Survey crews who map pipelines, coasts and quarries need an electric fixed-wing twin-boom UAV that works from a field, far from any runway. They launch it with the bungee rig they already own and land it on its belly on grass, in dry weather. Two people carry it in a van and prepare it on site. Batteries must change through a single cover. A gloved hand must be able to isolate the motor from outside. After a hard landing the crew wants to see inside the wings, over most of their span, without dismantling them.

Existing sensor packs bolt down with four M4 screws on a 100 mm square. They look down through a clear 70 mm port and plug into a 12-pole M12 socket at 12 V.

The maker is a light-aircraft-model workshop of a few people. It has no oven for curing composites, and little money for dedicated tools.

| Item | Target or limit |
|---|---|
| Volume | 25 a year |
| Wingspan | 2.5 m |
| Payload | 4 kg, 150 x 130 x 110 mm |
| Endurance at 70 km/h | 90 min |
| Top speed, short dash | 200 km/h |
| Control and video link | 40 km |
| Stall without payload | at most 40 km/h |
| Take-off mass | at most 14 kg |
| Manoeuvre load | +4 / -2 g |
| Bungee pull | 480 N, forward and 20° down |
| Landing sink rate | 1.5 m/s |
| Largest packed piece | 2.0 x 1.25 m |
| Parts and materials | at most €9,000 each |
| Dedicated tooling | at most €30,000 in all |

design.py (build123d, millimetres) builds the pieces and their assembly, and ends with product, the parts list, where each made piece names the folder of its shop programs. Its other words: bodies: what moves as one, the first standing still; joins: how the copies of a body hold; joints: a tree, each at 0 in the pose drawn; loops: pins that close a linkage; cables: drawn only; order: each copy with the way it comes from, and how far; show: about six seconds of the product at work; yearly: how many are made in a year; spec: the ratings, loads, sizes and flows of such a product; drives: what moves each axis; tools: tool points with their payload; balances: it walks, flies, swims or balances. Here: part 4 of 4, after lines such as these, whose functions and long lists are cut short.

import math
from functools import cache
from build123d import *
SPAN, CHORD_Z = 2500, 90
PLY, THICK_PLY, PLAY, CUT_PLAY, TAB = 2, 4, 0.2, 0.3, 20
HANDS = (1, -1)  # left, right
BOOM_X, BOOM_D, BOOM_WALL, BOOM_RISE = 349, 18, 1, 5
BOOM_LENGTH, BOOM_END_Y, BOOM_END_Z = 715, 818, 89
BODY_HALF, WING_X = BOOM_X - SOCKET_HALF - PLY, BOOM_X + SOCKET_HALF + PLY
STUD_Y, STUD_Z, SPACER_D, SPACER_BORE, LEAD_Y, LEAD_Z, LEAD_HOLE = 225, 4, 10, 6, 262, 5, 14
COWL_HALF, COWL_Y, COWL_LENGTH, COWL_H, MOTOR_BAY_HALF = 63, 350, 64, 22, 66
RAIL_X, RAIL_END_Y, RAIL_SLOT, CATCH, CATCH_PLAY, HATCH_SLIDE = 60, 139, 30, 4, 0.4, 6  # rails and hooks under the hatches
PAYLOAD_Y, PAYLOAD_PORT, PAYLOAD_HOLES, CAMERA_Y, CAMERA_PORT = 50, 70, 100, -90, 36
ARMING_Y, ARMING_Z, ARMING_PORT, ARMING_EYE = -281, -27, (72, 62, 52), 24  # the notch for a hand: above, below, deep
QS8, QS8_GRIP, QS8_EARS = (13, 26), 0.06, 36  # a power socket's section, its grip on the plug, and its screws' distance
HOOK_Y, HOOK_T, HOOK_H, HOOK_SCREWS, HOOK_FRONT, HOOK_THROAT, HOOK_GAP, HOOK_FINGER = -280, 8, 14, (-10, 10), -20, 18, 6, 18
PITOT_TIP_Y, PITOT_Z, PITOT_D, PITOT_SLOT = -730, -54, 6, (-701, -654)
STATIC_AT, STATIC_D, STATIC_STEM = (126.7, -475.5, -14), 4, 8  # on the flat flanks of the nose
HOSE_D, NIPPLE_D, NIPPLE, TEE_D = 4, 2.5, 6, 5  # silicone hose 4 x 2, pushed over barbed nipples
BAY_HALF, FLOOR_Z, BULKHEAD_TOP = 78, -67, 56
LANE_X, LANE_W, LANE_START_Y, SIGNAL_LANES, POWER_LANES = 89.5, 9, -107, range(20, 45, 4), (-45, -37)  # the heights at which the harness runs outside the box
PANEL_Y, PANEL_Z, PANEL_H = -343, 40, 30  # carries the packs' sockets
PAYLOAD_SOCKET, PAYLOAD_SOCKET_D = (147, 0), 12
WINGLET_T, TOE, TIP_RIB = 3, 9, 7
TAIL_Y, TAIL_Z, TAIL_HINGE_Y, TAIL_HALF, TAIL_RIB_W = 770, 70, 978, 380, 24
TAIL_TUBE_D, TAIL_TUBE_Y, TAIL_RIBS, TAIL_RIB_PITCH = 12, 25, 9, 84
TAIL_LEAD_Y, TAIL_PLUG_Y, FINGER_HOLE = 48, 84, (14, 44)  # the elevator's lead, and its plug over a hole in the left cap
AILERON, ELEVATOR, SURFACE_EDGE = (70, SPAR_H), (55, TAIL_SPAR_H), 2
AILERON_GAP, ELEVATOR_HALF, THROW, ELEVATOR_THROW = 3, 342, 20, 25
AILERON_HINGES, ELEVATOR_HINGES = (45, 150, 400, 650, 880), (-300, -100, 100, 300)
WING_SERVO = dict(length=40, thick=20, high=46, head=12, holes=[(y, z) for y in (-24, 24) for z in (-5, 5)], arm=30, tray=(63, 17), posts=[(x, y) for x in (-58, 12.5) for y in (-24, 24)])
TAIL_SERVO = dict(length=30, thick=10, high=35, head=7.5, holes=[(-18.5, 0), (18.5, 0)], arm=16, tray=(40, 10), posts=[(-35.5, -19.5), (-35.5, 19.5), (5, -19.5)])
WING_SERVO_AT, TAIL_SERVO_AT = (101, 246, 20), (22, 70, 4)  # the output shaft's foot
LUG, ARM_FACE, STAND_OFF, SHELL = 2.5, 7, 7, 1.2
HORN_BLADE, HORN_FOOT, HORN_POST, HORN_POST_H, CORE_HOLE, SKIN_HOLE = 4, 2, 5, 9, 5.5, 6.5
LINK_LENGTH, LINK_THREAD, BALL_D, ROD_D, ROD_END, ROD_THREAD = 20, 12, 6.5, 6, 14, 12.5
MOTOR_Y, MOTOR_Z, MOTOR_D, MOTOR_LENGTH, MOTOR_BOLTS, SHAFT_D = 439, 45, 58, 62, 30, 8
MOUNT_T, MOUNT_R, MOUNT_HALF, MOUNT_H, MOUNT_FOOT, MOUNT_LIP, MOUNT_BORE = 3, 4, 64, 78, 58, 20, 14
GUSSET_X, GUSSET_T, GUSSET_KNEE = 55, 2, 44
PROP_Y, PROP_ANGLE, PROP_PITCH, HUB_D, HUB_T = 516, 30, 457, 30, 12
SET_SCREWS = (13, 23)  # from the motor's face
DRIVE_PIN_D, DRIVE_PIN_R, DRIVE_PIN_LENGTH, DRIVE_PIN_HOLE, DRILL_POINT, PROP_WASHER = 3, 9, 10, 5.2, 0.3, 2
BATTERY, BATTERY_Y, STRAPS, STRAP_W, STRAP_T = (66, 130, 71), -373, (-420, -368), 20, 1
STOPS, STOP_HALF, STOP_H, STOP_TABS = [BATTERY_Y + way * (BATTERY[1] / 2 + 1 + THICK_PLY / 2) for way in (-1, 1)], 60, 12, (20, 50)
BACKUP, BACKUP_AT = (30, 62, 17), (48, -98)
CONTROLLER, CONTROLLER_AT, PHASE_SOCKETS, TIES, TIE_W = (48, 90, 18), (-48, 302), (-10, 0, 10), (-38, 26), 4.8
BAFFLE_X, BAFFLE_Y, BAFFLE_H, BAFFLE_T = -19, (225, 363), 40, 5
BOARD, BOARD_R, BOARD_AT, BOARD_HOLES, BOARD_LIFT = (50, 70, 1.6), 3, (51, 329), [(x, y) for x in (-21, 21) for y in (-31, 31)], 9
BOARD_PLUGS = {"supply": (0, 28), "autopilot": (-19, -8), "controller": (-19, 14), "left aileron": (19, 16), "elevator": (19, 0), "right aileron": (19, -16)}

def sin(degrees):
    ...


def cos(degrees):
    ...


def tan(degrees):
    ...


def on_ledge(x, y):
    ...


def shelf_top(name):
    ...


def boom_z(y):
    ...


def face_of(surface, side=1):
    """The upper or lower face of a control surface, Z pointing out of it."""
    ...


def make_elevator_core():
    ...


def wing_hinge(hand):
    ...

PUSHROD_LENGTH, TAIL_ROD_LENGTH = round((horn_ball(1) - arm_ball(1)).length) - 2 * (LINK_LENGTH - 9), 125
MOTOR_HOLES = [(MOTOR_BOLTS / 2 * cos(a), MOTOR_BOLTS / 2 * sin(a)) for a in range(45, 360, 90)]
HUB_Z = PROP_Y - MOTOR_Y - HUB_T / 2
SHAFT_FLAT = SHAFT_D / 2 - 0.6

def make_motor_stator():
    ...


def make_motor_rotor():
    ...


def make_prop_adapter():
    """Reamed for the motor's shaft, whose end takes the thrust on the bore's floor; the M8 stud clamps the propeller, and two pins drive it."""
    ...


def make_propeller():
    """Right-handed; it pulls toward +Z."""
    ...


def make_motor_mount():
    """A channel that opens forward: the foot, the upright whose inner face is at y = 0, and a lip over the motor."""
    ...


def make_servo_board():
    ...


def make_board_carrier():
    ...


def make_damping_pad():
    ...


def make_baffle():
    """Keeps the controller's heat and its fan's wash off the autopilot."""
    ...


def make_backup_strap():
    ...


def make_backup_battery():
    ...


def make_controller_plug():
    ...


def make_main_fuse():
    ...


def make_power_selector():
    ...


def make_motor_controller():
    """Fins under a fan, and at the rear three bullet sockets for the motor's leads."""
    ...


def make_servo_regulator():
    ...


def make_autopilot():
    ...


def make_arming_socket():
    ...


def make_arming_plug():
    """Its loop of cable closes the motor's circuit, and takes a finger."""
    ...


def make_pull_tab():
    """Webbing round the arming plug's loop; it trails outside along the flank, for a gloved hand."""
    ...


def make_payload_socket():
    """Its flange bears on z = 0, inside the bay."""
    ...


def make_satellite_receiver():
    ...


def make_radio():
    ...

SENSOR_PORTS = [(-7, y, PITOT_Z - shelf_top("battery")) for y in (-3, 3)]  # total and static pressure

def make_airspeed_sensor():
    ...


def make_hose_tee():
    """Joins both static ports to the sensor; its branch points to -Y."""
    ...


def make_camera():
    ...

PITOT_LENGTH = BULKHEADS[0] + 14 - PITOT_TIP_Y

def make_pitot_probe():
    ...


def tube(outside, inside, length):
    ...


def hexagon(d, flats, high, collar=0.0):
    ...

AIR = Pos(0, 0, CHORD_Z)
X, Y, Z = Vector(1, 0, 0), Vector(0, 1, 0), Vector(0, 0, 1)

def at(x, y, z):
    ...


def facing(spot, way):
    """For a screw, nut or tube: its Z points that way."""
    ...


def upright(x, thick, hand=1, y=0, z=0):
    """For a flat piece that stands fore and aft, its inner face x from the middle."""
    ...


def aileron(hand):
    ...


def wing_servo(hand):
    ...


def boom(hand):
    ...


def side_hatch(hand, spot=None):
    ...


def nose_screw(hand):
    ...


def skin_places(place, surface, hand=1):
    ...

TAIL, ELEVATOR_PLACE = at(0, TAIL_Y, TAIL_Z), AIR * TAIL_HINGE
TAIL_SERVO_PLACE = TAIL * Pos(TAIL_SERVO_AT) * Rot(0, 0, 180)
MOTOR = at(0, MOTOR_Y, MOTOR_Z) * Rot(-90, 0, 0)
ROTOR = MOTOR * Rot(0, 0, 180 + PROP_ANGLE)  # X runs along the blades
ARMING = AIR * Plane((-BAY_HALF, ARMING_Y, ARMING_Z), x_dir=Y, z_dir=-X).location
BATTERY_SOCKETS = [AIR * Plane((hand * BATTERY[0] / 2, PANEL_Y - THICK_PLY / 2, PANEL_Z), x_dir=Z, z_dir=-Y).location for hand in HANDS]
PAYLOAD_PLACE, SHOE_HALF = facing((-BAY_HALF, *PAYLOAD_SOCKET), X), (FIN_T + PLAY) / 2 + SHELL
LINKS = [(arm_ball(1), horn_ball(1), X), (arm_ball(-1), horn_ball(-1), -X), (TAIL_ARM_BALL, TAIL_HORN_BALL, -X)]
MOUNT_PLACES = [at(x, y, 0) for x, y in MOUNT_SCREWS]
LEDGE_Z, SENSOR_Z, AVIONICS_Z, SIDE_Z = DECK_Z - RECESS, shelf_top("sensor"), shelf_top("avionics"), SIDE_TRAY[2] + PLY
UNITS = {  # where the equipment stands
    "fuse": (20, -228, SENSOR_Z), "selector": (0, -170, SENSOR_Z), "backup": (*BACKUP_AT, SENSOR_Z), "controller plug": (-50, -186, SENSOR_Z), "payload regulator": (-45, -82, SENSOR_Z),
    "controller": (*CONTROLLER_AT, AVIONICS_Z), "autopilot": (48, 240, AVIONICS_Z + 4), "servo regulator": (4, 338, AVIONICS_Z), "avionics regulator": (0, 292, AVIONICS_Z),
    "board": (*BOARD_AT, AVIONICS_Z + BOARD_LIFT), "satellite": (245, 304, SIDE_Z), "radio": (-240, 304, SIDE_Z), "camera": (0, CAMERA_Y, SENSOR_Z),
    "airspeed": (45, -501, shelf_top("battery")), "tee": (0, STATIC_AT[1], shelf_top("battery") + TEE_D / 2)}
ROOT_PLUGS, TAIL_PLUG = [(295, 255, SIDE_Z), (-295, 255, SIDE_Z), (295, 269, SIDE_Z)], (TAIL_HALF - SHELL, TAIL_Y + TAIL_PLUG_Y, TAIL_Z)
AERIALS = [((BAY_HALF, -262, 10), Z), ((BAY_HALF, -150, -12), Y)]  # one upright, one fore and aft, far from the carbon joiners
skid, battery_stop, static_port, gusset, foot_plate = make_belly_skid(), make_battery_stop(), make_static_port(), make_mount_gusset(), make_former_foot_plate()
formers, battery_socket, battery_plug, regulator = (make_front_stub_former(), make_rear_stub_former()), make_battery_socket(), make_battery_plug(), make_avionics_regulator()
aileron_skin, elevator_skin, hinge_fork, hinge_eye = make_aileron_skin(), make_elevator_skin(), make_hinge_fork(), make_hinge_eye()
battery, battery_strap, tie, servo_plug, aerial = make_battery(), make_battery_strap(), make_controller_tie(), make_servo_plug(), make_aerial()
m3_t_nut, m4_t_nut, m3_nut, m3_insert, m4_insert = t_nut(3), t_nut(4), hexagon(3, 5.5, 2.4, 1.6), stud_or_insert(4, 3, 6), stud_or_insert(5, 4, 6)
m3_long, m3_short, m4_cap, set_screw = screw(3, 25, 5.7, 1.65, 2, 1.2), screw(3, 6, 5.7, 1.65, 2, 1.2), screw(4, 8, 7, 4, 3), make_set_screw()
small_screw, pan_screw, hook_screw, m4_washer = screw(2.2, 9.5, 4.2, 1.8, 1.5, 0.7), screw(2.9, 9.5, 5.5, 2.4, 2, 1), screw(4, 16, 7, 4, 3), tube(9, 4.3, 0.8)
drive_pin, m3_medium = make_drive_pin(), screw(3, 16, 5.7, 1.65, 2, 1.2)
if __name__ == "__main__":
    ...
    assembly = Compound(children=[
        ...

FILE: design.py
        ELEVATOR_PLACE * make_elevator_core(),  # Elevator core-1
        *[place * elevator_skin for place in skin_places(ELEVATOR_PLACE, ELEVATOR)],  # Elevator skin
        at(0, MOTOR_Y, THICK_PLY) * make_motor_mount(),  # Motor mount-1
        *[upright(GUSSET_X, GUSSET_T, hand, MOTOR_Y, THICK_PLY) * gusset for hand in HANDS],  # Mount gusset
        *[place * Pos(0, 0, THICK_PLY + MOUNT_T) * m4_cap for place in MOUNT_PLACES],  # Mount screw, thread lock
        MOTOR * make_motor_stator(),  # Motor stator-1
        ROTOR * make_motor_rotor(),  # Motor rotor-1
        *[MOTOR * Pos(x, y, MOUNT_T) * m4_cap for x, y in MOTOR_HOLES],  # Motor screw, thread lock
        ROTOR * make_prop_adapter(),  # Propeller adapter-1
        *[ROTOR * Pos(0, SHAFT_FLAT + 6, s) * Rot(-90, 0, 0) * set_screw for s in SET_SCREWS],  # Set screw, thread lock
        *[ROTOR * Pos(hand * DRIVE_PIN_R, 0, HUB_Z - DRIVE_PIN_LENGTH / 2) * drive_pin for hand in HANDS],  # Drive pin
        ROTOR * Pos(0, 0, HUB_Z + HUB_T / 2) * Rot(180, 0, 0) * make_propeller(),  # Propeller-1
        MOTOR * Pos(0, 0, HUB_Z + HUB_T) * tube(24, 8.4, PROP_WASHER),  # Propeller washer-1
        MOTOR * Pos(0, 0, HUB_Z + HUB_T + PROP_WASHER) * hexagon(8, 13, 6.8, 2.4),  # Propeller nut-1
        *[at(hand * BATTERY[0] / 2, BATTERY_Y, shelf_top("battery")) * battery for hand in HANDS],  # Battery
        *[at(0, y, FLOOR_Z) * battery_strap for y in STRAPS],  # Battery strap
        *[place * battery_socket for place in BATTERY_SOCKETS],  # Battery socket
        *[place * battery_plug for place in BATTERY_SOCKETS],  # Battery plug
        *[place * Pos(0, way * QS8_EARS / 2, 2) * m3_medium for place in BATTERY_SOCKETS for way in HANDS],  # Socket screw
        *[place * Pos(0, way * QS8_EARS / 2, -THICK_PLY) * Rot(180, 0, 0) * m3_nut for place in BATTERY_SOCKETS for way in HANDS],  # Socket nut
        at(*UNITS["fuse"]) * make_main_fuse(),  # Main fuse-1
        ARMING * make_arming_socket(),  # Arming socket-1
        ARMING * make_arming_plug(),  # Arming plug-1
        ARMING * make_pull_tab(),  # Pull tab-1
        at(*UNITS["controller plug"]) * make_controller_plug(),  # Controller plug-1
        at(*UNITS["controller"]) * make_motor_controller(),  # Motor controller-1
        *[at(*UNITS["controller"]) * Pos(0, y, -PLY) * tie for y in TIES],  # Controller tie
        at(*UNITS["selector"]) * make_power_selector(),  # Power selector-1
        at(*UNITS["backup"]) * make_backup_battery(),  # Backup battery-1
        at(*UNITS["backup"]) * Pos(0, 0, -PLY) * make_backup_strap(),  # Backup strap-1
        at(*UNITS["servo regulator"]) * make_servo_regulator(),  # Servo regulator-1
        at(*UNITS["avionics regulator"]) * regulator,  # Avionics regulator-1
        at(*UNITS["payload regulator"]) * regulator,  # Payload regulator-1
        PAYLOAD_PLACE * make_payload_socket(),  # Payload socket-1
        PAYLOAD_PLACE * Pos(0, 0, -PLY) * Rot(180, 0, 0) * hexagon(PAYLOAD_SOCKET_D, 15, 3),  # Payload socket nut-1
        upright(BAFFLE_X, BAFFLE_T, z=AVIONICS_Z) * make_baffle(),  # Baffle-1
        at(*UNITS["autopilot"][:2], AVIONICS_Z) * make_damping_pad(),  # Damping pad-1
        at(*UNITS["autopilot"]) * make_autopilot(),  # Autopilot-1
        at(*BOARD_AT, AVIONICS_Z) * make_board_carrier(),  # Board carrier-1
        at(*UNITS["board"]) * make_servo_board(),  # Servo board-1
        *[at(*UNITS["board"]) * Pos(x, y, BOARD[2]) * pan_screw for x, y in BOARD_HOLES],  # Board screw
        at(*UNITS["satellite"]) * make_satellite_receiver(),  # Satellite receiver-1
        at(*UNITS["radio"]) * make_radio(),  # Radio-1
        *[AIR * Plane(spot, x_dir=way, z_dir=-X).location * aerial for spot, way in AERIALS],  # Aerial
        *[at(*spot) * servo_plug for spot in ROOT_PLUGS],  # Servo plug
        AIR * Plane(TAIL_PLUG, x_dir=-Y, z_dir=-X).location * servo_plug,  # Servo plug-4
        at(*UNITS["camera"]) * make_camera(),  # Camera-1
        at(*UNITS["airspeed"]) * make_airspeed_sensor(),  # Airspeed sensor-1
        at(*UNITS["tee"]) * make_hose_tee(),  # Hose tee-1
        facing((0, PITOT_TIP_Y, PITOT_Z), Y) * make_pitot_probe(),  # Pitot probe-1
        *[facing((hand * STATIC_AT[0], *STATIC_AT[1:]), hand * X) * static_port for hand in HANDS],  # Static port
    ])


# ---------------------------------------------------------------- the product
def world(spot):
    return [round(v, 3) for v in Vector(spot) + Z * CHORD_Z]


def copies(name, *numbers):
    return [f"{name}-{n}" for n in numbers or (1,)]


def made(material, finish, *names, **more):
    return {name: {"folder": name.lower().replace(" ", "_"), "material": material, "finish": finish, **more} for name in names}


def bought(name, material, finish, grams, **more):
    return {"bought": name, "material": material, "finish": finish, "grams": grams, **more}


def thread(male, d, pitch, start, end):
    return {"male": male, "d": d, "pitch": pitch, "from": list(start), "to": list(end)}


def glued(first, *others):
    return [[first, other, "glue"] for other in others]


def put(names, way=None, travel=60, **more):
    return {"put": [names] if isinstance(names, str) else names, **({"from": list(way), "travel": travel} if way else {}), **more}


def each(names, way, travel=60):
    return [put(name, way, travel) for name in names]


def group(name, steps, way=None, travel=60, **more):
    return [{"group": name, "steps": steps}, put("@" + name, way, travel, **more)]


def way_of(place, axis=Z):
    return [round(v, 5) for v in (place * Pos(axis)).position - place.position]


def lead(d, finish, *corners):
    """A cable along straight runs, with bends of a little over three diameters' radius."""
    spots = [Vector(c) for c in corners]
    runs = [(b - a).normalized() for a, b in zip(spots, spots[1:])]
    through = [(spots[0], runs[0])]
    for spot, before, after in zip(spots[1:], runs, runs[1:]):
        back = 3.3 * d * tan(before.get_angle(after) / 2)
        through += [(spot - before * back, before), (spot + after * back, after)]
    return {"d": d, "finish": finish, "through": [["frame", world(spot), [round(v, 4) for v in way]] for spot, way in [*through, (spots[-1], runs[-1])]]}


def cores(d, colours, *corners):
    """The cores of one lead, side by side, each ending on the faces where the lead ends."""
    spots, skew = [Vector(c) for c in corners], Vector(1, 1, 1) * 0.75 * d
    square = lambda run: skew - run.normalized() * skew.dot(run.normalized())
    shifts = [square(spots[1] - spots[0]), *[skew] * (len(spots) - 2), square(spots[-1] - spots[-2])]
    return [lead(d, f"{colour} rubber", *[spot + shift * (k - (len(colours) - 1) / 2) for spot, shift in zip(spots, shifts)]) for k, colour in enumerate(colours)]


def over(a, b, z, *between):
    """Up from one unit, across at the height z, and down on to another."""
    return [a, (a[0], a[1], z), *[(x, y, z) for x, y in between], (b[0], b[1], z), b]


def arch(d, finish, *way):
    return lead(d, finish, *over(*way))


def power_lead(d, *way):
    return cores(d, ("red", "black"), *over(*way))


def servo_lead(*corners):
    return cores(1.1, ("brown", "red", "orange"), *corners)


def on(name, x, y, z):
    return tuple(Vector(UNITS[name]) + Vector(x, y, z))


def board_plug(name):
    return on("board", *BOARD_PLUGS[name], BOARD[2] + 7)


def from_board(name, plug, z, *window):
    """Up from the servo board, out through the bay's side, and on to a plug at the wing's root."""
    (x, y, top), (px, py, pz) = board_plug(name), plug
    hand = math.copysign(1, px)
    return servo_lead((x, y, top), (x, y, z), (*window, z), (hand * 200, py, z), (hand * 250, py, pz + 2), (px - hand * 11, py, pz + 2))


def to_wing_servo(hand):
    x, y, z = ROOT_PLUGS[0]
    foot = Vector(WING_X, 0, 0) + Vector(WING_SERVO_AT) - Vector(WING_SERVO["high"], -3, 0)
    way = [(x + 11, y, z + 2), (x + 19, y, z + 2), (x + 35, LEAD_Y - 3.5, LEAD_Z - 2), (WING_X + 8, LEAD_Y - 3.5, LEAD_Z - 2), (WING_X + 30, foot.Y, foot.Z), tuple(foot)]
    return servo_lead(*[(hand * x, y, z) for x, y, z in way])


def to_tail_servo():
    """Through the left boom to the plug in the tail's cap, with a loop that lets the plug come out; from there through the ribs to the servo."""
    (x, y, z), rise, fall, foot = ROOT_PLUGS[2], LEAD_Y + 3, BOOM_END_Y + 5.5, (TAIL_SERVO_PLACE * Pos(-TAIL_SERVO["high"], -4, 0)).position - Z * CHORD_Z
    in_boom = [(BOOM_X + aside, along, boom_z(along) + up) for along, aside, up in ((rise, 0, 5.2), (BOOM_END_Y - 100, 0, 5.2), (BOOM_END_Y - 50, 5.2, 0), (BOOM_END_Y - 2, 5.2, 0), (fall, 2.5, 0))]
    px, py, way = TAIL_PLUG[0] - 2, TAIL_PLUG[1], TAIL_Y + TAIL_LEAD_Y
    flat = lambda *spots: [(*spot, TAIL_Z) for spot in spots]
    return [*servo_lead((x + 11, y, z + 2), (x + 19, y, z + 2), (x + 35, rise, LEAD_Z), (BOOM_X, rise, LEAD_Z), *in_boom,
                        *flat((BOOM_X + 2.5, fall), (px - 11, fall), (px - 11, py + 26), (px, py + 26), (px, py + 11))),
            *servo_lead(*flat((px, py - 11), (px, way), (foot.X + 12, way)), (foot.X + 12, foot.Y, foot.Z), tuple(foot))]


def power_cable(colour, *corners):
    return lead(POWER_D, f"{colour} rubber", *corners)


def round_bay(start, lane, hand, turn_y, out_y=LANE_START_Y):
    """Up from a unit ahead of the payload bay, out through the truss, and aft through the formers' slots."""
    z = SIGNAL_LANES[lane]
    return [start, (start[0], start[1], z), (hand * LANE_X, out_y, z), (hand * LANE_X, turn_y, z)]


def down_on(way, unit_top):
    return [*way, (unit_top[0], unit_top[1], way[-1][2]), unit_top]


def into_radio(way, socket):
    """The sockets stand in a row on its inboard face."""
    face = on("radio", 35, 8 * socket - 20, 7)
    return [*way, (face[0] + 25, *face[1:]), face]


def supply(d, way):
    return cores(d, ("red", "black"), *way)


def from_payload(y, z, out, *onward):
    """From the back of the payload's socket."""
    y, z = PAYLOAD_SOCKET[0] + y, PAYLOAD_SOCKET[1] + z
    return [(-BAY_HALF - 10, y, z), (-out, y, z), *onward]


def hose(*corners):
    return lead(HOSE_D, "clear", *corners)


def from_aerial(number):
    (x, y, z), way = AERIALS[number]
    foot = Vector(x - 6, y, z) + way * 30
    inward, high = foot - X * 12, SIGNAL_LANES[5 + number]
    across_bay = [(inward.X, inward.Y, high)] if number else [(inward.X, LANE_START_Y - 22, high)]
    return lead(1.5, "black rubber", *into_radio([foot, inward, *across_bay, (-LANE_X, LANE_START_Y, high), (-LANE_X, 236 + 10 * number, high)], 3 + number))


def span(name, count, n):
    """The n-th set of count copies."""
    return copies(name, *range(count * (n - 1) + 1, count * n + 1))


def hinges(half, n):
    """Of the left aileron, the right one, or the elevator."""
    first = len(AILERON_HINGES) * (n - 1)
    return copies(f"Hinge {half}", *range(first + 1, first + 1 + len(AILERON_HINGES if n < 3 else ELEVATOR_HINGES)))


def surface_pieces(n):
    """Spar, core, upper and lower skin, horn and horn plate."""
    if n == 3:
        return ["Elevator spar-1", "Elevator core-1", *copies("Elevator skin", 1, 2), "Elevator horn-1", "Elevator horn plate-1"]
    side = SIDES[n - 1][0]
    return [f"{side} aileron spar-1", f"{side} aileron core-1", *span("Aileron skin", 2, n), f"{side} horn-1", f"Aileron horn plate-{n}"]


def surface_joins(n, fixed_spar):
    spar, core, upper, lower, horn_name, plate_name = surface_pieces(n)
    return [*glued(spar, core, upper, lower, *hinges("eye", n)), *glued(core, upper, lower), *glued(upper, horn_name), *glued(lower, plate_name), *glued(fixed_spar, *hinges("fork", n))]


def wing_ribs(n):
    return [f"{name}-{n}" for name in WING_RIBS]


def wing_joins(side, n):
    lower, upper, tip, rear, film = (f"{side} {name}-1" for name in ("lower skin", "upper skin", "tip rib", "rear spar", "upper film"))
    root, shear_web, nose, main_sleeve, rear_sleeve = (f"{name}-{n}" for name in ("Wing root rib", "Shear web", "Wing leading edge", "Main wing sleeve", "Rear wing sleeve"))
    row, belly, deck, joiners, collars = wing_ribs(n), "Body lower-1", "Body upper-1", ("Main joiner-1", "Rear joiner-1"), (f"Main collar-{n}", f"Rear collar-{n}")
    spar, posts, formers = f"Spar web-{n}", span("Corner post", 3, n), (f"Front stub former-{n}", f"Rear stub former-{n}")
    return [*[join for skin in (lower, upper) for join in glued(skin, root, *row, tip, nose, shear_web, spar, rear)], *glued(upper, film), *glued(f"{side} tip band-1", film, lower),
            *glued(spar, *row, *span("Spar cap", 2, n), *posts), *glued(root, posts[0]), *glued(row[1], *posts[1:]),
            *glued(main_sleeve, root, *row[:2], f"Main sleeve plug-{n}"), *glued(rear_sleeve, root, row[0], f"Rear sleeve plug-{n}"),
            *glued(rear, root, tip), *glued(nose, root, *row, tip), *glued(f"Stud plate-{n}", root, f"Wing stud-{n}"), *glued(row[0], f"Wing servo seat-{n}"), *surface_joins(n, rear),
            *glued(f"Root rib-{n}", belly, deck, *collars, f"Side tray-{n}", f"Socket cheek-{n}", formers[1]), *glued(f"Socket core-{n}", *collars),
            *[[collar, joiner, "glue"] for collar, joiner in zip(collars, joiners)], *[join for former in formers for join in glued(former, belly, deck, f"Bay side-{n}")],
            *[join for holder in (formers[1], f"Bay side-{n}") for join in glued(holder, *span("Former foot plate", 2, n))],
            *[join for cheek in copies("Socket cheek", n, n + 2) for join in glued(cheek, f"Socket core-{n}", f"Socket nose-{n}", f"Nose block-{n}", f"Socket spacer-{n}")],
            *glued(f"Bay side-{n}", *BOX, belly, deck, f"Side tray-{n}", f"Upper longeron-{n}", f"Lower longeron-{n}", *joiners, "Nose bar-1", "Hatch bar-1", "Knob bar-1", f"Knob lug-{n}"),
            *glued(belly, f"Belly skid-{n}", f"Side tray-{n}", f"Static port-{n}"), *glued("Motor floor-1", f"Motor web-{n}"),
            *glued(f"{side} hatch frame-1", deck), [f"M4 insert-{n}", f"{side} hatch frame-1", "press"], *glued(f"Side hatch-{n}", f"Hatch tongue-{n}", f"Side hatch rib-{n}"),
            *glued(f"Knob lug-{n}", f"M4 T-nut-{n + 4}", deck), *glued(f"Boom-{n}", f"Boom plug-{n}", *copies("Boom spacer", n, n + 2)),
            *glued(f"Tail rib-{n}", TAILPLANE_RIBS[-1 if n == 1 else 0], "Tail tube-1", "Tail spar-1", f"{side} tail cap-1", f"Fin core-{n}", f"Fin spar-{n}", *span("Fin skin", 2, n)),
            *glued(f"Fin core-{n}", f"Fin spar-{n}", *span("Fin skin", 2, n)),
            *[[insert, f"Tail rib-{n}", "press"] for insert in copies("M3 insert", n, n + 2)],
            [f"Mount gusset-{n}", "Motor mount-1", "weld"], [f"Drive pin-{n}", "Propeller adapter-1", "press"]]


def linkage_steps(n, rod, way):
    """The rod with both its ball links goes sideways into arm and horn."""
    first, second = 2 * n - 1, 2 * n
    along = (LINKS[n - 1][1] - LINKS[n - 1][0]).normalized()
    links = [put(rod), put(f"Jam nut-{first}", -along, 20), put(f"Jam nut-{second}", along, 20),
             put([f"Link socket-{first}", f"Link ball-{first}"], -along, 20), put([f"Link socket-{second}", f"Link ball-{second}"], along, 20)]
    return [*group(f"linkage {n}", links, way, 30), put(copies("Link nut", first, second), -way, 8)]


def surface_steps(name, n, place, surface):
    """The surface is finished aside, with its hinges; their free shanks then go into the fixed spar together."""
    spar, core, upper, lower, horn_name, plate_name = surface_pieces(n)
    up, aft = Vector(way_of(place * face_of(surface))), Vector(way_of(place, Y))
    return group(name, [put(spar), put(core, aft), put(upper, Z), put(lower, -Z), put(horn_name, up), put(plate_name, -up), put(span("Horn screw", 4, n), up, 20),
                        *[put(list(halves), -aft, 40) for halves in zip(hinges("fork", n), hinges("eye", n))]], aft, 40)


def wing_steps(side, n, hand):
    out = hand * X
    tip = Vector(hand * cos(TOE), sin(TOE), 0)
    row = wing_ribs(n)
    servo_steps = [put(f"Wing servo tray-{n}"), put([f"Wing servo-{n}", f"Wing servo arm-{n}"], -Z, 60), put(span("Servo screw", 4, n), -out, 70)]
    return group(f"{side} wing", [
        put(row[0]), put([f"Main wing sleeve-{n}", f"Rear wing sleeve-{n}"], -out, 300), put(row[1], out, 20), put(f"Spar web-{n}", Z), put(row[2:], -Z),
        put([f"Main sleeve plug-{n}", f"Rear sleeve plug-{n}"], out, 10), put(f"Wing servo seat-{n}", -out, 20),
        *group(f"{side} root", [put(f"Wing root rib-{n}"), put(f"Stud plate-{n}", out, 10), put(f"Wing stud-{n}", out, 40)], -out),
        put(span("Corner post", 3, n), Z), put(f"Spar cap-{2 * n - 1}", Z, 20), put(f"Spar cap-{2 * n}", -Z, 20),
        put(f"Shear web-{n}", Z), put(f"{side} tip rib-1", out), put(f"Wing leading edge-{n}", -Y, 20), put(f"{side} rear spar-1", Y),
        put(f"{side} lower skin-1", -Z), put(f"{side} upper skin-1", Z), put(f"{side} upper film-1", in_place="wound"), put(f"{side} tip band-1", in_place="wound"),
        *group(f"{side} servo", servo_steps, Z), put(span("Tray screw", 4, n), Z, 15), *surface_steps(f"{side} aileron", n, aileron(hand), AILERON),
        put(f"Winglet-{n}", tip), put(copies("Winglet screw", n, n + 2), tip, 15), *linkage_steps(n, f"Pushrod-{n}", out)], out, 300)


def socket_steps(n, hand):
    out = hand * X
    steps = [put(f"Socket cheek-{n}"), put([f"Socket core-{n}", f"Socket nose-{n}"], out), put([f"Socket spacer-{n}", f"Nose block-{n}"], out), put(f"Socket cheek-{n + 2}", out),
             put(f"Nose screw-{n}", way_of(nose_screw(hand)), 15)]
    up = Vector(way_of(boom(hand)))
    tube_steps = [put(f"Boom-{n}"), put(copies("Boom spacer", n, n + 2), out, 25), put(f"Boom plug-{n}", way_of(boom(hand), Y)), *[put("Grommet-1", -up, 10)] * (hand > 0)]
    return [put([f"Main collar-{n}", f"Rear collar-{n}"], out, 240), put(f"Root rib-{n}", out, 240), *group(f"socket {n}", steps, out, 240), *group(f"boom {n}", tube_steps, up),
            put(copies("Boom screw", n, n + 2), out, 30), put(copies("Boom nut", n, n + 2), -out, 10)]


def fin_steps(n, hand):
    """The layers slide on to the tail rib from outboard, with the spar between them."""
    out, (inner, outer) = hand * X, span("Fin skin", 2, n)
    return [put(inner, out), put(f"Fin spar-{n}", Z, 320), put(f"Fin core-{n}", out), put(outer, out), put(f"Fin shoe-{n}", -Z, 30), put(f"Shoe screw-{n}", out, 20), put(f"Shoe nut-{n}", -out, 10)]


def hatch_steps(name, lid, hooks, place, *extras):
    """A hatch goes on a little behind its place, and slides forward until it hooks."""
    up, aft = Vector(way_of(place)), Vector(way_of(place, Y))
    return group(name, [put(lid), put(hooks, -up), *extras], path=[list(aft * HATCH_SLIDE), list(up * 12), list(up * 50 - aft * 20)])


WHITE, BLACK, BIRCH, CARBON, ANODISED = "#f4f5f8 plastic", "#1b1c20 plastic", "birch", "#202022 plastic", "#1b1c20 anodised aluminium"
SIDES = (("Left", 1, 1), ("Right", 2, -1))
TRAYS = ["Battery tray-1", "Hook plate-1", "Sensor tray-1", "Payload floor-1", "Avionics tray-1", "Motor floor-1"]
CROSS_FRAMES = [*copies("Bulkhead", 1, 2, 3, 4), *copies("Motor web", 1, 2)]
BOX = [*CROSS_FRAMES, *TRAYS, "Hook web-1", "Plug panel-1"]
WING_RIBS, TAILPLANE_RIBS = [f"Wing rib {letter}" for letter in "ABCDEFGHI"], span("Tailplane rib", TAIL_RIBS, 1)
AVIONICS = ["Servo regulator-1", "Avionics regulator-1", "Damping pad-1", "Board carrier-1", "Baffle-1"]
FRONT_UNITS = ["Camera-1", "Main fuse-1", "Power selector-1", "Controller plug-1", "Payload regulator-1"]
SLOPE_UP = way_of(on_ledge(0, COWL_Y))
MOTOR_NAME = "brushless outrunner motor 58 x 62, 44 V, 230 rpm/V, 110 A peak, two shielded ball bearings, magnetic encoder, leads with 6 mm bullet plugs"
WING_SERVO_NAME = "digital servo 40 x 20, 7.4 V, 2 N m, steel gears 300:1, two ball bearings, magnetic encoder, IP54"
TAIL_SERVO_NAME = "digital wing servo 30 x 10, 7.4 V, 1 N m, steel gears, two ball bearings, magnetic encoder, IP54"
HINGE_NAME = "barbed nylon pin hinge 4 x 32"
BATTERY_FRONT, POWER_D = BATTERY_Y - BATTERY[1] / 2, 6.5
POLES, PLUG_END, SOCKET_END = [hand * BATTERY[0] / 2 + way * 6 for hand in HANDS for way in HANDS], PANEL_Y - THICK_PLY / 2 - 36, PANEL_Y - THICK_PLY / 2 + 16
ARMING_LEADS, PHASE_X = (9 - BAY_HALF, ARMING_Y + QS8[0] / 2), 4 - GUSSET_X

product = {
    "name": "Big Drak 250 fixed-wing twin-boom UAV",
    "yearly": 25,
    "balances": True,
    # The loads are the bungee's pull, and the payload at 4 g.
    "spec": {"grams": 7200, "size": [SPAN, None, None], "volts": 44, "watts": 350, "run_hours": 1.5, "use": "outdoor",
             "loads": [{"on": "Launch hook-1", "newtons": 480, "way": [0, -cos(20), -sin(20)], "at": world((0, HOOK_Y + HOOK_THROAT, FLOOR_Z - HOOK_GAP))},
                       {"on": "Payload floor-1", "newtons": 160, "way": [0, 0, -1]}]},
    "pieces": {
        **made("foam", WHITE, "Body lower", "Body upper", "Left aileron core", "Right aileron core", "Fin core", "Socket core", "Seam strip", "Baffle"),
        **made("foam", BLACK, "Elevator core", "Damping pad"),
        **made("plywood", BIRCH, "Bay side", "Bulkhead", "Sensor tray", "Hook plate", "Battery tray", "Payload floor", "Avionics tray", "Motor floor", "Motor web", "Side tray", "Nose bar",
               "Knob bar", "Knob lug", *WING_RIBS, "Shear web", "Tailplane rib", "Main sleeve plug", "Rear sleeve plug", "Battery stop", "Front hatch rail", "Main hatch rail",
               "Side hatch rib", "Hook web", "Plug panel", "Nose former", "Front stub former", "Rear stub former", "Former foot plate"),
        **made("plywood", "#f4f5f8 paint", "Root rib", "Wing root rib", "Hatch bar", "Left upper skin", "Right upper skin", "Tail upper skin", "Tail lower skin", "Aileron skin", "Fin skin"),
        **made("plywood", "#5a606c paint", "Left lower skin", "Right lower skin", "Spar web"),
        **made("plywood", "#1b1c20 paint", "Front hatch", "Main hatch", "Side hatch", "Winglet", "Elevator skin"),
        **made("spruce", "#f4f5f8 paint", "Left rear spar", "Right rear spar", "Left aileron spar", "Right aileron spar", "Tail spar", "Wing leading edge", "Tail leading edge"),
        **made("spruce", "black paint", "Elevator spar"),
        **made("spruce", "spruce", "Nose block", "Corner post"),
        **made("ASA", WHITE, "Belly skid"),
        **made("acrylic", "clear", "Port window"),
        **made("PET", "clear", "Left upper film", "Right upper film", flexible=True),
        **made("PET", BLACK, "Left tip band", "Right tip band", flexible=True),
        **made("PA12", BLACK, "Cooling scoop", "Left hatch frame", "Right hatch frame", "Hatch tongue", "Left horn", "Right horn", "Aileron horn plate", "Wing servo tray", "Tail servo tray",
               "Left tail cap", "Right tail cap", "Left tip rib", "Right tip rib", "Board carrier", "Boom plug", "Wing servo seat", "Tail servo seat", "Stud plate"),
        **made("PA12", WHITE, "Tail rib", "Elevator horn", "Elevator horn plate", "Fin shoe"),
        **made("PA12", "#b4bac4 plastic", "Socket nose"),
        **made("aluminium 5052-H32", "aluminium", "Socket cheek"),
        **made("aluminium 5052-H32", "#6a6d75 anodised aluminium", "Motor mount", "Mount gusset"),
        **made("aluminium 6061-T6", "aluminium", "Boom", "Socket spacer", "Boom spacer", "Launch hook"),
        **made("aluminium 7075-T6", ANODISED, "Pushrod", threads=[thread(True, 3, 0.5, (0, 0, end * (PUSHROD_LENGTH / 2 - ROD_THREAD)), (0, 0, end * PUSHROD_LENGTH / 2)) for end in HANDS]),
        **made("aluminium 7075-T6", ANODISED, "Propeller adapter"),
        **made("FR4", "green", "Servo board"),
        "Main joiner": bought("carbon tube 25 x 23, 1120 long", "carbon fibre", CARBON, 130),
        "Rear joiner": bought("carbon tube 14 x 12.5, 960 long", "carbon fibre", CARBON, 47),
        "Spar cap": bought("square carbon tube 4 x 4, bore 2.5, 750 long", "carbon fibre", CARBON, 13),
        "Fin spar": bought("carbon tube 6 x 4, 300 long", "carbon fibre", CARBON, 7.3),
        "Upper longeron": bought("carbon tube 8 x 6.5, 902 long", "carbon fibre", CARBON, 24),
        "Lower longeron": bought("carbon tube 8 x 6.5, 560 long", "carbon fibre", CARBON, 15),
        "Tail tube": bought("carbon tube 12 x 10.5, 756 long", "carbon fibre", CARBON, 31),
        "Main collar": bought("glass-fibre sleeve tube for 25 mm, 25 long", "glass fibre", CARBON, 2.2),
        "Rear collar": bought("glass-fibre sleeve tube for 14 mm, 25 long", "glass fibre", CARBON, 1.3),
        "Main wing sleeve": bought("glass-fibre sleeve tube for 25 mm, 204 long", "glass fibre", CARBON, 17.5),
        "Rear wing sleeve": bought("glass-fibre sleeve tube for 14 mm, 124 long", "glass fibre", CARBON, 6),
        "Motor stator": bought(MOTOR_NAME, "aluminium", "#2a2b30 anodised aluminium", 290, threads=[thread(False, 4, 0.7, (x, y, 0), (x, y, -7)) for x, y in MOTOR_HOLES]),
        "Motor rotor": bought(MOTOR_NAME, "steel", "#2a2b30 anodised aluminium", 230),
        "Propeller": bought("carbon propeller 18 x 18, two blades, right hand", "carbon fibre", "#141416 plastic", 75),
        "Wing servo": bought(WING_SERVO_NAME, "aluminium", "#d8505c anodised aluminium", 60),
        "Wing servo arm": bought(WING_SERVO_NAME, "aluminium", ANODISED, 5),
        "Tail servo": bought(TAIL_SERVO_NAME, "aluminium", ANODISED, 28),
        "Tail servo arm": bought(TAIL_SERVO_NAME, "aluminium", ANODISED, 2),
        "Link ball": bought("ball link M3", "stainless steel", "blackened steel", 2, threads=[thread(True, 3, 0.5, (0, 0, -STAND_OFF - 2), (0, 0, -STAND_OFF - HORN_BLADE - 5))]),
        "Link socket": bought("ball link M3", "PA6-GF30", BLACK, 1, threads=[thread(False, 3, 0.5, (LINK_LENGTH, 0, 0), (LINK_LENGTH - LINK_THREAD, 0, 0))]),
        "Hinge fork": bought(HINGE_NAME, "PA6", WHITE, 0.3),
        "Hinge eye": bought(HINGE_NAME, "PA6", WHITE, 0.2),
        "Battery": bought("semi-solid lithium polymer battery 6S 22.2 V 15 Ah, 333 Wh, 120 A peak, with balance plug, protection and thermistor", "lithium polymer", "#2456a8 plastic", 1200),
        "Battery strap": bought("hook-and-loop strap 20 x 500", "fabric", "black fabric", 7.8, flexible=True),
        "Backup battery": bought("lithium polymer battery 4S 14.8 V 450 mAh, with plug, balance plug, protection and thermistor", "lithium polymer", "#2456a8 plastic", 52),
        "Backup strap": bought("hook-and-loop strap 20 x 150", "fabric", "black fabric", 2, flexible=True),
        "Controller tie": bought("heat-stabilised cable tie 4.8 x 200", "PA6", BLACK, 1, flexible=True),
        "Battery plug": bought("QS8-S anti-spark plug, 2 poles with brass terminals, 60 V 110 A", "PA6", BLACK, 13),
        "Battery socket": bought("QS8 panel socket with screw flange, 2 poles with brass terminals, 60 V 110 A", "PA6", BLACK, 15),
        "Controller plug": bought("QS8-S anti-spark connector, plug and socket, 2 poles with brass terminals, 60 V 110 A", "PA6", BLACK, 28),
        "Arming socket": bought("QS8 panel socket, 2 poles with brass terminals, 60 V 110 A", "PA6", BLACK, 15),
        "Arming plug": bought("QS8-S anti-spark loop plug, 60 V 110 A", "PA6", "#c0281e plastic", 22),
        "Pull tab": bought("sewn webbing pull tab 15 x 70", "fabric", "red fabric", 1, flexible=True),
        "Main fuse": bought("MIDI fuse 125 A 58 V in an insulating holder", "PA6", "#c0281e plastic", 18),
        "Power selector": bought("ideal-diode power selector 12 to 60 V, two fused inputs with voltage monitor, four fused outputs", "ABS", BLACK, 16),
        "Motor controller": bought("brushless motor controller 60 V 160 A with fan, encoder input, current limit, thermal derating, propeller parking and telemetry",
                                   "aluminium", "#30343c anodised aluminium", 175),
        "Servo regulator": bought("step-down regulator 60 V to 7.4 V 10 A, fused", "aluminium", "#b02428 anodised aluminium", 32),
        "Avionics regulator": bought("step-down regulator 60 V to 5.3 V 3 A, fused", "ABS", BLACK, 12),
        "Payload regulator": bought("step-down regulator 60 V to 12 V 3 A, fused, with undervoltage cut-out", "ABS", BLACK, 12),
        "Payload socket": bought("M12 panel socket, 12 poles with brass terminals, 30 V 1.5 A each", "PA6", BLACK, 6, threads=[thread(True, PAYLOAD_SOCKET_D, 1, (0, 0, 0), (0, 0, -10))]),

        "Payload socket nut": bought("panel nut M12 x 1", "PA6", BLACK, 0.5, threads=[thread(False, PAYLOAD_SOCKET_D, 1, (0, 0, 0), (0, 0, 3))]),
        "Autopilot": bought("autopilot 5 V 2.5 W with three inertial units and two barometers", "aluminium", "#e87820 anodised aluminium", 73),
        "Satellite receiver": bought("satellite receiver with compass 5 V", "ABS", BLACK, 35),
        "Radio": bought("digital radio 2.4 GHz for control, telemetry and HD video, 40 km, 12 to 60 V", "aluminium", "#4a4e56 anodised aluminium", 74),
        "Aerial": bought("dipole aerial 2.4 GHz", "ABS", BLACK, 5),
        "Servo plug": bought("keyed servo plug 8 x 2.7 and latching socket, 3 poles, 5 A", "PA6", BLACK, 2),
        "Camera": bought("HD camera 28 x 28, 12 V", "aluminium", BLACK, 22),
        "Airspeed sensor": bought("differential pressure sensor 5 V with two 2.5 mm hose barbs", "ABS", "#2a6a3a plastic", 5),
        "Pitot probe": bought("pitot probe 6 x 200 with 2.5 mm hose barb", "aluminium", "aluminium", 9),
        "Static port": bought("flush static port 12 with 2.5 mm hose barb", "aluminium", "aluminium", 1),
        "Hose tee": bought("hose tee with 2.5 mm barbs", "PA6", WHITE, 0.3),
        "Grommet": bought("split rubber lead-through bush 9 x 6", "rubber EPDM", "black rubber", 0.2),
        "Stud washer": bought("large washer ISO 7093 M5, 15 x 1.2", "steel", "zinc steel", 1.5),
        "Propeller washer": bought("large washer ISO 7093 M8, 24 x 2", "steel", "zinc steel", 6),
        "Thumb screw": bought("knurled nylon thumb screw M4 x 8", "PA6", BLACK, 2, threads=[thread(True, 4, 0.7, (0, 0, 0), (0, 0, -8))]),
        **{f"M{d} T-nut": bought(f"T-nut M{d} for wood", "steel", "zinc steel", d / 2 - 0.5, threads=[thread(False, d, pitch, (0, 0, -1), (0, 0, THICK_PLY - PLAY))]) for d, pitch in ((3, 0.5), (4, 0.7))},
        **{name: {"bought": size} for name, size in {
            "Hatch screw, nylon patch": "ISO7380 M3x6", "Boom screw": "ISO7380 M3x25", "Tail screw, thread lock": "ISO7380 M3x25", "Boom nut": "ISO10511 M3", "Link nut": "ISO10511 M3",
            "Jam nut": "ISO4032 M3", "Hook screw, thread lock": "ISO4762 M4x16", "Hook washer": "ISO7089 M4", "Tray screw": "TAPPING 2.2x9.5",
            "Wing stud": "ISO4017 M5x35", "Wave washer": "DIN137 M5", "Wing nut": "DIN315 M5", "Winglet screw": "TAPPING 2.9x9.5", "Board screw": "TAPPING 2.9x9.5",
            "Horn screw": "TAPPING 2.2x9.5", "Servo screw": "TAPPING 2.2x9.5", "Elevator rod": f"ROD M3x{TAIL_ROD_LENGTH}", "M3 insert": "INSERT M3x6", "M4 insert": "INSERT M4x6",
            "Mount screw, thread lock": "ISO4762 M4x8", "Motor screw, thread lock": "ISO4762 M4x8", "Set screw, thread lock": "ISO4026 M4x6",
            "Shoe screw": "ISO7380 M3x16", "Shoe nut": "ISO10511 M3", "Socket screw": "ISO7380 M3x16", "Socket nut": "ISO10511 M3",
            "Nose screw": "TAPPING 2.9x9.5", "Drive pin": "ISO2338 3x10", "Propeller nut": "ISO7040 M8"}.items()},
    },
    "bodies": {
        "frame": ["Body lower-1"],
        "propeller": ["Motor rotor-1", "Propeller adapter-1", *copies("Set screw, thread lock", 1, 2), *copies("Drive pin", 1, 2), "Propeller-1", "Propeller washer-1", "Propeller nut-1"],
        **{f"{name} arm": [arm_copy, f"Link ball-{2 * n - 1}", f"Link nut-{2 * n - 1}"] for name, n, arm_copy in (("left", 1, "Wing servo arm-1"), ("right", 2, "Wing servo arm-2"), ("tail", 3, "Tail servo arm-1"))},
        **{f"{name} rod": [rod, *copies("Link socket", 2 * n - 1, 2 * n), *copies("Jam nut", 2 * n - 1, 2 * n)] for name, n, rod in (("left", 1, "Pushrod-1"), ("right", 2, "Pushrod-2"), ("tail", 3, "Elevator rod-1"))},
        **{name: [*surface_pieces(n), *span("Horn screw", 4, n), *hinges("eye", n), f"Link ball-{2 * n}", f"Link nut-{2 * n}"] for name, n in (("left aileron", 1), ("right aileron", 2), ("elevator", 3))},
    },
    # Glue faces are masked before painting. The mount's gussets are TIG welded along their inner sides.
    "joins": [
        *[join for side, n, _ in SIDES for join in wing_joins(side, n)],
        *glued("Body lower-1", "Body upper-1", "Port window-1", "Battery tray-1", "Payload floor-1", "Motor floor-1"), *glued("Pitot probe-1", "Body lower-1", "Nose former-1", "Bulkhead-1"),
        *[join for shell in ("Body lower-1", "Body upper-1") for join in glued(shell, "Seam strip-1", "Nose former-1", "Main joiner-1", "Rear joiner-1")],
        *glued("Knob bar-1", *copies("M4 T-nut", 1, 2, 3, 4)), *glued("Motor floor-1", *copies("M4 T-nut", 7, 8, 9, 10)), *glued("Payload floor-1", *copies("M4 T-nut", 11, 12, 13, 14)),
        *glued("Hatch bar-1", *copies("M3 T-nut", 1, 2)), *glued("Front hatch-1", *copies("Front hatch rail", 1, 2)),
        *glued("Main hatch-1", *copies("Main hatch rail", 1, 2), "Cooling scoop-1"), *glued("Hook plate-1", "Bulkhead-2", "Hook web-1"), ["Grommet-1", "Boom-1", "press"],
        *[join for skin in ("Tail lower skin-1", "Tail upper skin-1") for join in glued(skin, *TAILPLANE_RIBS, "Tail leading edge-1", "Tail spar-1")],
        *glued("Tail tube-1", *TAILPLANE_RIBS), *glued("Tail spar-1", *TAILPLANE_RIBS), *glued("Tail leading edge-1", *TAILPLANE_RIBS),
        *glued("Tail servo seat-1", *TAILPLANE_RIBS[4:6]), *glued("Left tail cap-1", "Servo plug-4"),
        *surface_joins(3, "Tail spar-1"),
        *glued("Avionics tray-1", *AVIONICS), *glued("Damping pad-1", "Autopilot-1"), *glued("Sensor tray-1", *FRONT_UNITS),
        *glued("Side tray-1", "Satellite receiver-1", *copies("Servo plug", 1, 3)), *glued("Side tray-2", "Radio-1", "Servo plug-2"), *glued("Bay side-1", *copies("Aerial", 1, 2)),
        *glued("Battery tray-1", *copies("Battery stop", 1, 2), "Airspeed sensor-1", "Hose tee-1"), *glued("Bulkhead-2", "Battery stop-2", "Battery tray-1"),
        *glued("Bay side-2", "Arming socket-1"), ["Arming plug-1", "Arming socket-1", "press"], ["Pull tab-1", "Arming plug-1", "linked"],
        *[[f"Battery plug-{n}", f"Battery socket-{n}", "press"] for _, n, _ in SIDES],
        *[[band, held, "tie"] for bands, things in ((copies("Battery strap", 1, 2), ("Battery tray-1", *copies("Battery", 1, 2))), (["Backup strap-1"], ("Sensor tray-1", "Backup battery-1")),
                                                    (copies("Controller tie", 1, 2), ("Avionics tray-1", "Motor controller-1"))) for band in bands for held in things],
    ],
    # The surfaces' ranges are the throws set in the autopilot; the gap at the hinges allows about 30 degrees.
    "joints": [
        {"name": "propeller", "type": "hinge", "on": "frame", "moves": "propeller", "at": world((0, MOTOR_Y - MOTOR_LENGTH / 2, MOTOR_Z)), "axis": [0, -1, 0]},
        *[{"name": f"{side.lower()} aileron", "type": "hinge", "on": "frame", "moves": f"{side.lower()} aileron", "at": world((wing_hinge(hand) * Pos(hand * AILERON_HINGES[0], 0, 0)).position),
           "axis": way_of(wing_hinge(hand), X), "range": [-THROW, THROW]} for side, _, hand in SIDES],
        {"name": "elevator", "type": "hinge", "on": "frame", "moves": "elevator", "at": world((ELEVATOR_HINGES[2], TAIL_HINGE_Y, TAIL_Z)), "axis": [1, 0, 0], "range": [-ELEVATOR_THROW, ELEVATOR_THROW]},
        *[{"name": f"{name} servo", "type": "hinge", "on": "frame", "moves": f"{name} arm", "at": world(place.position - Z * CHORD_Z), "axis": [1, 0, 0]}
          for name, place in (("left", wing_servo(1)), ("right", wing_servo(-1)), ("tail", TAIL_SERVO_PLACE))],
        *[{"name": f"{name} link", "type": "ball", "on": f"{name} arm", "moves": f"{name} rod", "at": world(a), "axis": list(way)} for name, (a, _, way) in zip(("left", "right", "tail"), LINKS)],
    ],
    "loops": [{"between": [f"{name} rod", surface], "type": "ball", "at": world(b), "axis": list(way)}
              for name, surface, (_, b, way) in zip(("left", "right", "tail"), ("left aileron", "right aileron", "elevator"), LINKS)],
    # The horns gear the servos down by 1.6 or more; a servo bears a third of its stall torque for good. Full throw at 200 km/h asks 1 N m of the elevator's drive.
    "drives": [
        {"joint": "propeller", "by": ["Motor stator-1", "Motor rotor-1"], "rated": 2.4, "peak": 4.2, "speed": 54000},
        *[{"joint": f"{side.lower()} aileron", "by": [f"Wing servo-{n}", f"Wing servo arm-{n}"], "rated": 1.0, "peak": 3.0, "speed": 260} for side, n, _ in SIDES],
        {"joint": "elevator", "by": ["Tail servo-1", "Tail servo arm-1"], "rated": 0.53, "peak": 1.6, "speed": 280},
    ],
    "tools": [{"on": "Payload floor-1", "at": world((0, PAYLOAD_Y, shelf_top("payload"))), "payload_kg": 4}],
    # Rails: 44 V (50.4 V fully charged), in silicone leads of 10 mm2: from two packs, with the main fuse as their series link, through the arming plug
    #        and the controller's plug to the motor controller, which limits the current to 110 A and lowers it as it or the motor gets hot.
    #        44 V, 3 A, from the packs ahead of the arming plug, or 14.8 V from the backup battery as soon as they fail, through the power selector to the three regulators and the radio.
    #        7.4 V, 10 A, from the servo regulator to the servo board; 5.3 V, 3 A, from the avionics regulator to the autopilot and its sensors;
    #        12 V from the radio to the camera, in the camera's lead; 12 V, 3 A, from the payload regulator, which cuts out on the backup battery, to the payload's socket.
    # Packs: each plugs into its socket on the panel above it, and is changed through the front hatch alone.
    # Payload: its socket in the bay's right side also carries Ethernet to the radio, and trigger and serial lines to the autopilot.
    #          No lead crosses its bay: the harness runs outside the box, through the stub formers' slots, and is laced to the truss.
    # Motor: motor controller, three phase leads of 10 mm2 with bullet plugs, and the encoder's lead. With the throttle shut, the controller parks and holds the blades level.
    #        Its throttle signal comes from the autopilot through the servo board; current, voltage and heat go back in a lead of their own.
    # Servos: each has its own driver and encoder; fuse and plug on the servo board, a three-core lead, and a plug at the wing's root. The elevator's lead is drawn through the left boom,
    #         plug first, before the grommet goes on; it parts in the left tail cap when the tail is taken off.
    # Sensors: satellite receiver with compass, airspeed sensor and the selector's voltage monitor go to the autopilot; the camera and both aerials go to the radio.
    #          Hoses 4 x 2 bring total pressure from the probe to one port of the airspeed sensor, and static pressure from both flanks, through a tee, to the other.
    # Stop: the arming plug, pulled from the nose's right side, opens the motor's circuit; it goes in last, with all hatches shut. In flight the transmitter's motor cut stops the throttle.
    "cables": [
        *[power_cable(colour, (x, BATTERY_FRONT, -15), (x, BATTERY_FRONT - 24, -15), (x, BATTERY_FRONT - 24, PANEL_Z), (x, PLUG_END, PANEL_Z)) for x, colour in zip(POLES, ("black", "red") * 2)],
        *[power_cable(colour, (x, SOCKET_END, PANEL_Z), (x, SOCKET_END + 17, PANEL_Z), on("fuse", hand * 44, 0, 48), on("fuse", hand * 44, 0, 8), on("fuse", hand * 21, 0, 8))
          for x, hand, colour in zip(POLES[1:], HANDS, ("red", "black"))],
        power_cable("red", (POLES[3], SOCKET_END, PANEL_Z), (POLES[3], ARMING_Y, PANEL_Z), (ARMING_LEADS[0], ARMING_Y, 5), (ARMING_LEADS[0], ARMING_Y, ARMING_Z + QS8[1] / 2)),
        power_cable("red", (*ARMING_LEADS, ARMING_Z + 6), (ARMING_LEADS[0], -260, ARMING_Z + 6), on("controller plug", -6, -42, 8), on("controller plug", -6, -28, 8)),
        power_cable("black", (POLES[0], SOCKET_END, PANEL_Z), (POLES[0], -280, PANEL_Z), on("controller plug", 6, -52, PANEL_Z - SENSOR_Z), on("controller plug", 6, -52, 8), on("controller plug", 6, -28, 8)),
        *[power_cable(colour, on("controller plug", x, 28, 8), on("controller plug", x, 46, 8), (-LANE_X, out_y, z), (-LANE_X, 90, z), (-LANE_X, 170, z + 16), (-LANE_X, in_y, z + 16),
                      on("controller", x, -64 - x, 8), on("controller", x, -45, 8)) for x, z, out_y, in_y, colour in zip((-6, 6), POWER_LANES, (-108, -98), (216, 199), ("red", "black"))],
        *[power_cable(colour, on("controller", x, 38, 28), (CONTROLLER_AT[0] + x, CONTROLLER_AT[1] + 38, MOTOR_Z - drop), (PHASE_X, 385, MOTOR_Z - drop), (PHASE_X, MOTOR_Y - 4, MOTOR_Z - drop),
                      (-math.sqrt(MOTOR_D ** 2 / 4 - drop ** 2), MOTOR_Y - 4, MOTOR_Z - drop)) for x, drop, colour in zip(PHASE_SOCKETS, (1, 8, 15), ("black", "yellow", "red"))],
        lead(2, "grey rubber", on("controller", 20, 34, 18), on("controller", 20, 34, 60), (-40, 385, 24), (-40, MOTOR_Y - 4, 24), (-20, MOTOR_Y - 4, 24)),
        *[lead(1.8, f"{colour} rubber", *down_on([(hand * 45, SOCKET_END, PANEL_Z + 4), (hand * 45, -318, PANEL_Z + 4), (hand * 52, -300, PANEL_Z + 4), (hand * 52, -186, PANEL_Z + 4)], on("selector", hand * 12, -16, 15)))
          for hand, colour in zip(HANDS, ("black", "red"))],
        *power_lead(1.4, on("backup", 0, -26, BACKUP[2]), on("selector", 4, -16, 15), -38),
        *power_lead(1.4, on("selector", -13, 16, 15), on("payload regulator", 6, -8, 9), -36),
        *supply(1.4, [*round_bay(on("payload regulator", -4, 8, 9), 0, -1, 110, -74), *from_payload(-3, 0, 98, (-98, PAYLOAD_SOCKET[0] - 3, SIGNAL_LANES[0]))[::-1]]),
        *supply(1.4, into_radio(round_bay(on("selector", -7, 16, 15), 1, -1, 216), 1)),
        *supply(1.4, down_on([*round_bay(on("selector", -1, 16, 15), 2, -1, 262), (-60, 262, SIGNAL_LANES[2])], on("avionics regulator", -5, -8, 9))),
        *supply(1.8, down_on([*round_bay(on("selector", 6, 16, 15), 3, -1, 290), (-60, 290, SIGNAL_LANES[3])], on("servo regulator", -6, -20, 11))),
        lead(2.4, "black rubber", *into_radio(round_bay(on("camera", -8, -8, 22), 4, -1, 226), 2)), from_aerial(0), from_aerial(1),
        lead(2, "grey rubber", *down_on(round_bay(on("selector", 13, 16, 15), 1, 1, 203), on("autopilot", 10, -38, 19))),
        lead(2.4, "black rubber", *down_on([on("airspeed", 7, 4, 10), (LANE_X, *on("airspeed", 0, 4, 10)[1:]), (LANE_X, -497, SIGNAL_LANES[2]), (LANE_X, 210, SIGNAL_LANES[2])], on("autopilot", 4, -30, 19))),
        lead(2.4, "black rubber", *into_radio(from_payload(2, -2, 116, (-116, 149, 20), (-116, 205, 20)), 0)),
        lead(2, "grey rubber", *down_on(from_payload(2, 2, 105, (-105, 149, 16), (-105, 206, 16)), on("autopilot", -12, -34, 19))),
        arch(2, "grey rubber", on("controller", 19, -42, 18), on("autopilot", -13, 29, 19), 8),
        *power_lead(1.4, on("avionics regulator", 6, 4, 9), on("autopilot", -13, 39, 19), -3),
        *power_lead(2.2, on("servo regulator", 0, 19, 11), board_plug("supply"), -7),
        arch(2.4, "grey rubber", on("autopilot", -4, 39, 19), board_plug("autopilot"), 0),
        arch(2, "grey rubber", board_plug("controller"), on("controller", 10, -42, 18), 12),
        *from_board("left aileron", ROOT_PLUGS[0], 12, 115, 345), *from_board("right aileron", ROOT_PLUGS[1], 24, -115, 290), *from_board("elevator", ROOT_PLUGS[2], 6, 105, 329),
        *to_wing_servo(1), *to_wing_servo(-1), *to_tail_servo(),
        arch(2.4, "black rubber", on("autopilot", 13, 36, 19), on("satellite", -16, -8, 15), 24, (100, 298)),
        lead(2.4, "black rubber", *into_radio([on("autopilot", 3, 32, 19), on("autopilot", 3, 32, 72), (-50, 318, 40), (-110, 318, 40)], 5)),
        hose((0, PITOT_TIP_Y + PITOT_LENGTH, PITOT_Z), (0, *on("airspeed", *SENSOR_PORTS[0])[1:]), on("airspeed", *SENSOR_PORTS[0])),
        hose(on("tee", 0, -TEE_D / 2, 0), (0, on("airspeed", *SENSOR_PORTS[1])[1], UNITS["tee"][2]), on("airspeed", -20, *SENSOR_PORTS[1][1:]), on("airspeed", *SENSOR_PORTS[1])),
        *[hose((hand * (STATIC_AT[0] - STATIC_STEM), *STATIC_AT[1:]), (hand * 104, *STATIC_AT[1:]), on("tee", hand * 70, 0, 0), on("tee", hand * TEE_D / 2, 0, 0)) for hand in HANDS],
    ],
    "order": [
        put("Body lower-1"), put("Port window-1", Z, 120), *[put(f"Static port-{n}", hand * X, 20) for _, n, hand in SIDES],
        *group("seam", [put("Seam strip-1"), put("Nose former-1", Y, 600)], Z, 120),
        *group("box", [
            put("Bay side-1"), put(CROSS_FRAMES, -X, 20), *each([tray for tray in TRAYS if tray != "Hook plate-1"], -X, 20),
            *group("hook frame", [put("Hook plate-1"), put("Hook web-1", Z, 20)], -X, 20),
            *group("plug panel", [put("Plug panel-1"), put(copies("Battery socket", 1, 2), -Y, 30), put(copies("Socket screw", 1, 2, 3, 4), -Y, 20), put(copies("Socket nut", 1, 2, 3, 4), Y, 15)], -X, 20),
            put("Bay side-2", -X), *[put([f"Side tray-{n}", f"Upper longeron-{n}", f"Lower longeron-{n}"], hand * X) for _, n, hand in SIDES],
            *[put([f"Front stub former-{n}", f"Rear stub former-{n}"], hand * X, 20) for _, n, hand in SIDES],
            *[put(span("Former foot plate", 2, n), hand * X, 20) for _, n, hand in SIDES],
            put(["Main joiner-1", "Rear joiner-1"], X, 700), put(copies("M4 T-nut", *range(7, 15)), -Z, 40), put(copies("Battery stop", 1, 2), Z, 20),
            put(["Arming socket-1", "Payload socket-1"], X, 20), put("Payload socket nut-1", -X, 15)], Z, 200),
        put("Pitot probe-1", -Y, 220), put("Body upper-1", Z, 120), put(copies("Belly skid", 1, 2), -Z), put(["Left hatch frame-1", "Right hatch frame-1"], Z),
        *[put(f"M4 insert-{n}", way_of(side_hatch(hand)), 20) for _, n, hand in SIDES], put("Nose bar-1", Z),
        *group("hatch bar", [put("Hatch bar-1"), put(copies("M3 T-nut", 1, 2), -Z, 10)], Z),
        *group("knob bar", [put("Knob bar-1"), put(copies("M4 T-nut", 1, 2, 3, 4), -Vector(SLOPE_UP), 10)], Z),
        *[step for _, n, _ in SIDES for step in group(f"knob lug {n}", [put(f"Knob lug-{n}"), put(f"M4 T-nut-{n + 4}", -Vector(SLOPE_UP), 10)], Z)],
        *socket_steps(1, 1), *socket_steps(2, -1),
        *group("tail", [
            put("Tail tube-1"), put(TAILPLANE_RIBS, X, 760), put("Tail servo seat-1", Z), put("Tail leading edge-1", -Y, 20), put("Tail spar-1", Y),
            put("Tail lower skin-1", -Z), put("Tail upper skin-1", Z),
            *group("tail servo", [put("Tail servo tray-1"), put(["Tail servo-1", "Tail servo arm-1"], -Z, 40), put(copies("Servo screw", 9, 10), X, 50)], Z),
            put(copies("Tray screw", 9, 10, 11), Z, 15),
            *[step for side, n, hand in SIDES for step in (put(f"Tail rib-{n}", hand * X), put(copies("M3 insert", n, n + 2), way_of(boom(hand)), 20), *fin_steps(n, hand), put(f"{side} tail cap-1", hand * X))],
            put("Servo plug-4", path=[[-5, 0, 0], [0, 0, -30]]),
            *surface_steps("elevator", 3, ELEVATOR_PLACE, ELEVATOR),
            *linkage_steps(3, "Elevator rod-1", -X)], -Vector(way_of(boom(1))), 40),
        put(copies("Tail screw, thread lock", 1, 2, 3, 4), way_of(boom(1)), 30),
        put("Launch hook-1", -Z, 20), put(copies("Hook washer", 1, 2), Z, 20), put(copies("Hook screw, thread lock", 1, 2), Z, 20),
        put([*AVIONICS, "Motor controller-1"], Z, 130), put(copies("Controller tie", 1, 2), in_place="threaded"), put(["Autopilot-1", "Servo board-1"], Z, 130), put(copies("Board screw", 1, 2, 3, 4), Z, 15),
        put([*FRONT_UNITS, "Backup battery-1", "Airspeed sensor-1", "Hose tee-1", "Satellite receiver-1", "Radio-1", *copies("Servo plug", 1, 2, 3)], Z, 170), put("Backup strap-1", in_place="threaded"),
        put(copies("Aerial", 1, 2), path=[[-10, 0, 0], [0, 0, 150]]),
        *group("motor", [put("Motor mount-1"), put(copies("Mount gusset", 1, 2), -Y, 70), put(["Motor stator-1", "Motor rotor-1"], -Y, 70), put(copies("Motor screw, thread lock", 1, 2, 3, 4), Y, 15),
                         *group("adapter", [put("Propeller adapter-1"), put(copies("Drive pin", 1, 2), Y, 15)], Y, 40), put(copies("Set screw, thread lock", 1, 2), way_of(ROTOR, Y), 15)], Z, 100),
        put(copies("Mount screw, thread lock", 1, 2, 3, 4), Z, 15),
        *[step for side, n, hand in SIDES for step in (*wing_steps(side, n, hand), *[put(f"{name}-{n}", path=[[-hand * 20, 0, 0], [0, 0, 60]]) for name in ("Stud washer", "Wave washer", "Wing nut")])],
        *[put(pack, path=[[0, 0, STOP_H + 2], [0, -54, 0], [0, 0, 160]]) for pack in copies("Battery", 1, 2)], put(copies("Battery strap", 1, 2), in_place="threaded"),
        put(copies("Battery plug", 1, 2), path=[[0, -20, 0], [0, 0, 70]]),
        *hatch_steps("front hatch", "Front hatch-1", copies("Front hatch rail", 1, 2), AIR), put(copies("Hatch screw, nylon patch", 1, 2), Z, 15),
        *hatch_steps("main hatch", "Main hatch-1", copies("Main hatch rail", 1, 2), AIR, put("Cooling scoop-1", SLOPE_UP)), put(copies("Thumb screw", *range(1, 7)), SLOPE_UP, 20),
        *[step for side, n, hand in SIDES for step in (*hatch_steps(f"{side} hatch", f"Side hatch-{n}", [f"Hatch tongue-{n}", f"Side hatch rib-{n}"], side_hatch(hand)), put(f"Thumb screw-{n + 6}", way_of(side_hatch(hand)), 20))],
        put("Propeller-1", Y), put("Propeller washer-1", Y, 20), put("Propeller nut-1", Y, 20), put("Arming plug-1", -X), put("Pull tab-1", in_place="threaded"),
    ],
    # The check before a launch: roll to each side, pitch up and down, then the motor runs up, and parks its blades level.
    "show": [
        {"move": {"left aileron": THROW, "right aileron": -THROW}, "seconds": 0.7},
        {"move": {"left aileron": -THROW, "right aileron": THROW}, "seconds": 1},
        {"move": {"left aileron": 0, "right aileron": 0, "elevator": ELEVATOR_THROW}, "seconds": 0.7},
        {"move": {"elevator": -ELEVATOR_THROW}, "seconds": 0.8},
        {"move": {"elevator": 8, "propeller": 1080}, "seconds": 1.5, "steady": True},
        {"move": {"elevator": 0, "left aileron": 10, "right aileron": -10, "propeller": 2520 + PROP_ANGLE}, "seconds": 1.5, "steady": True},
    ],
}
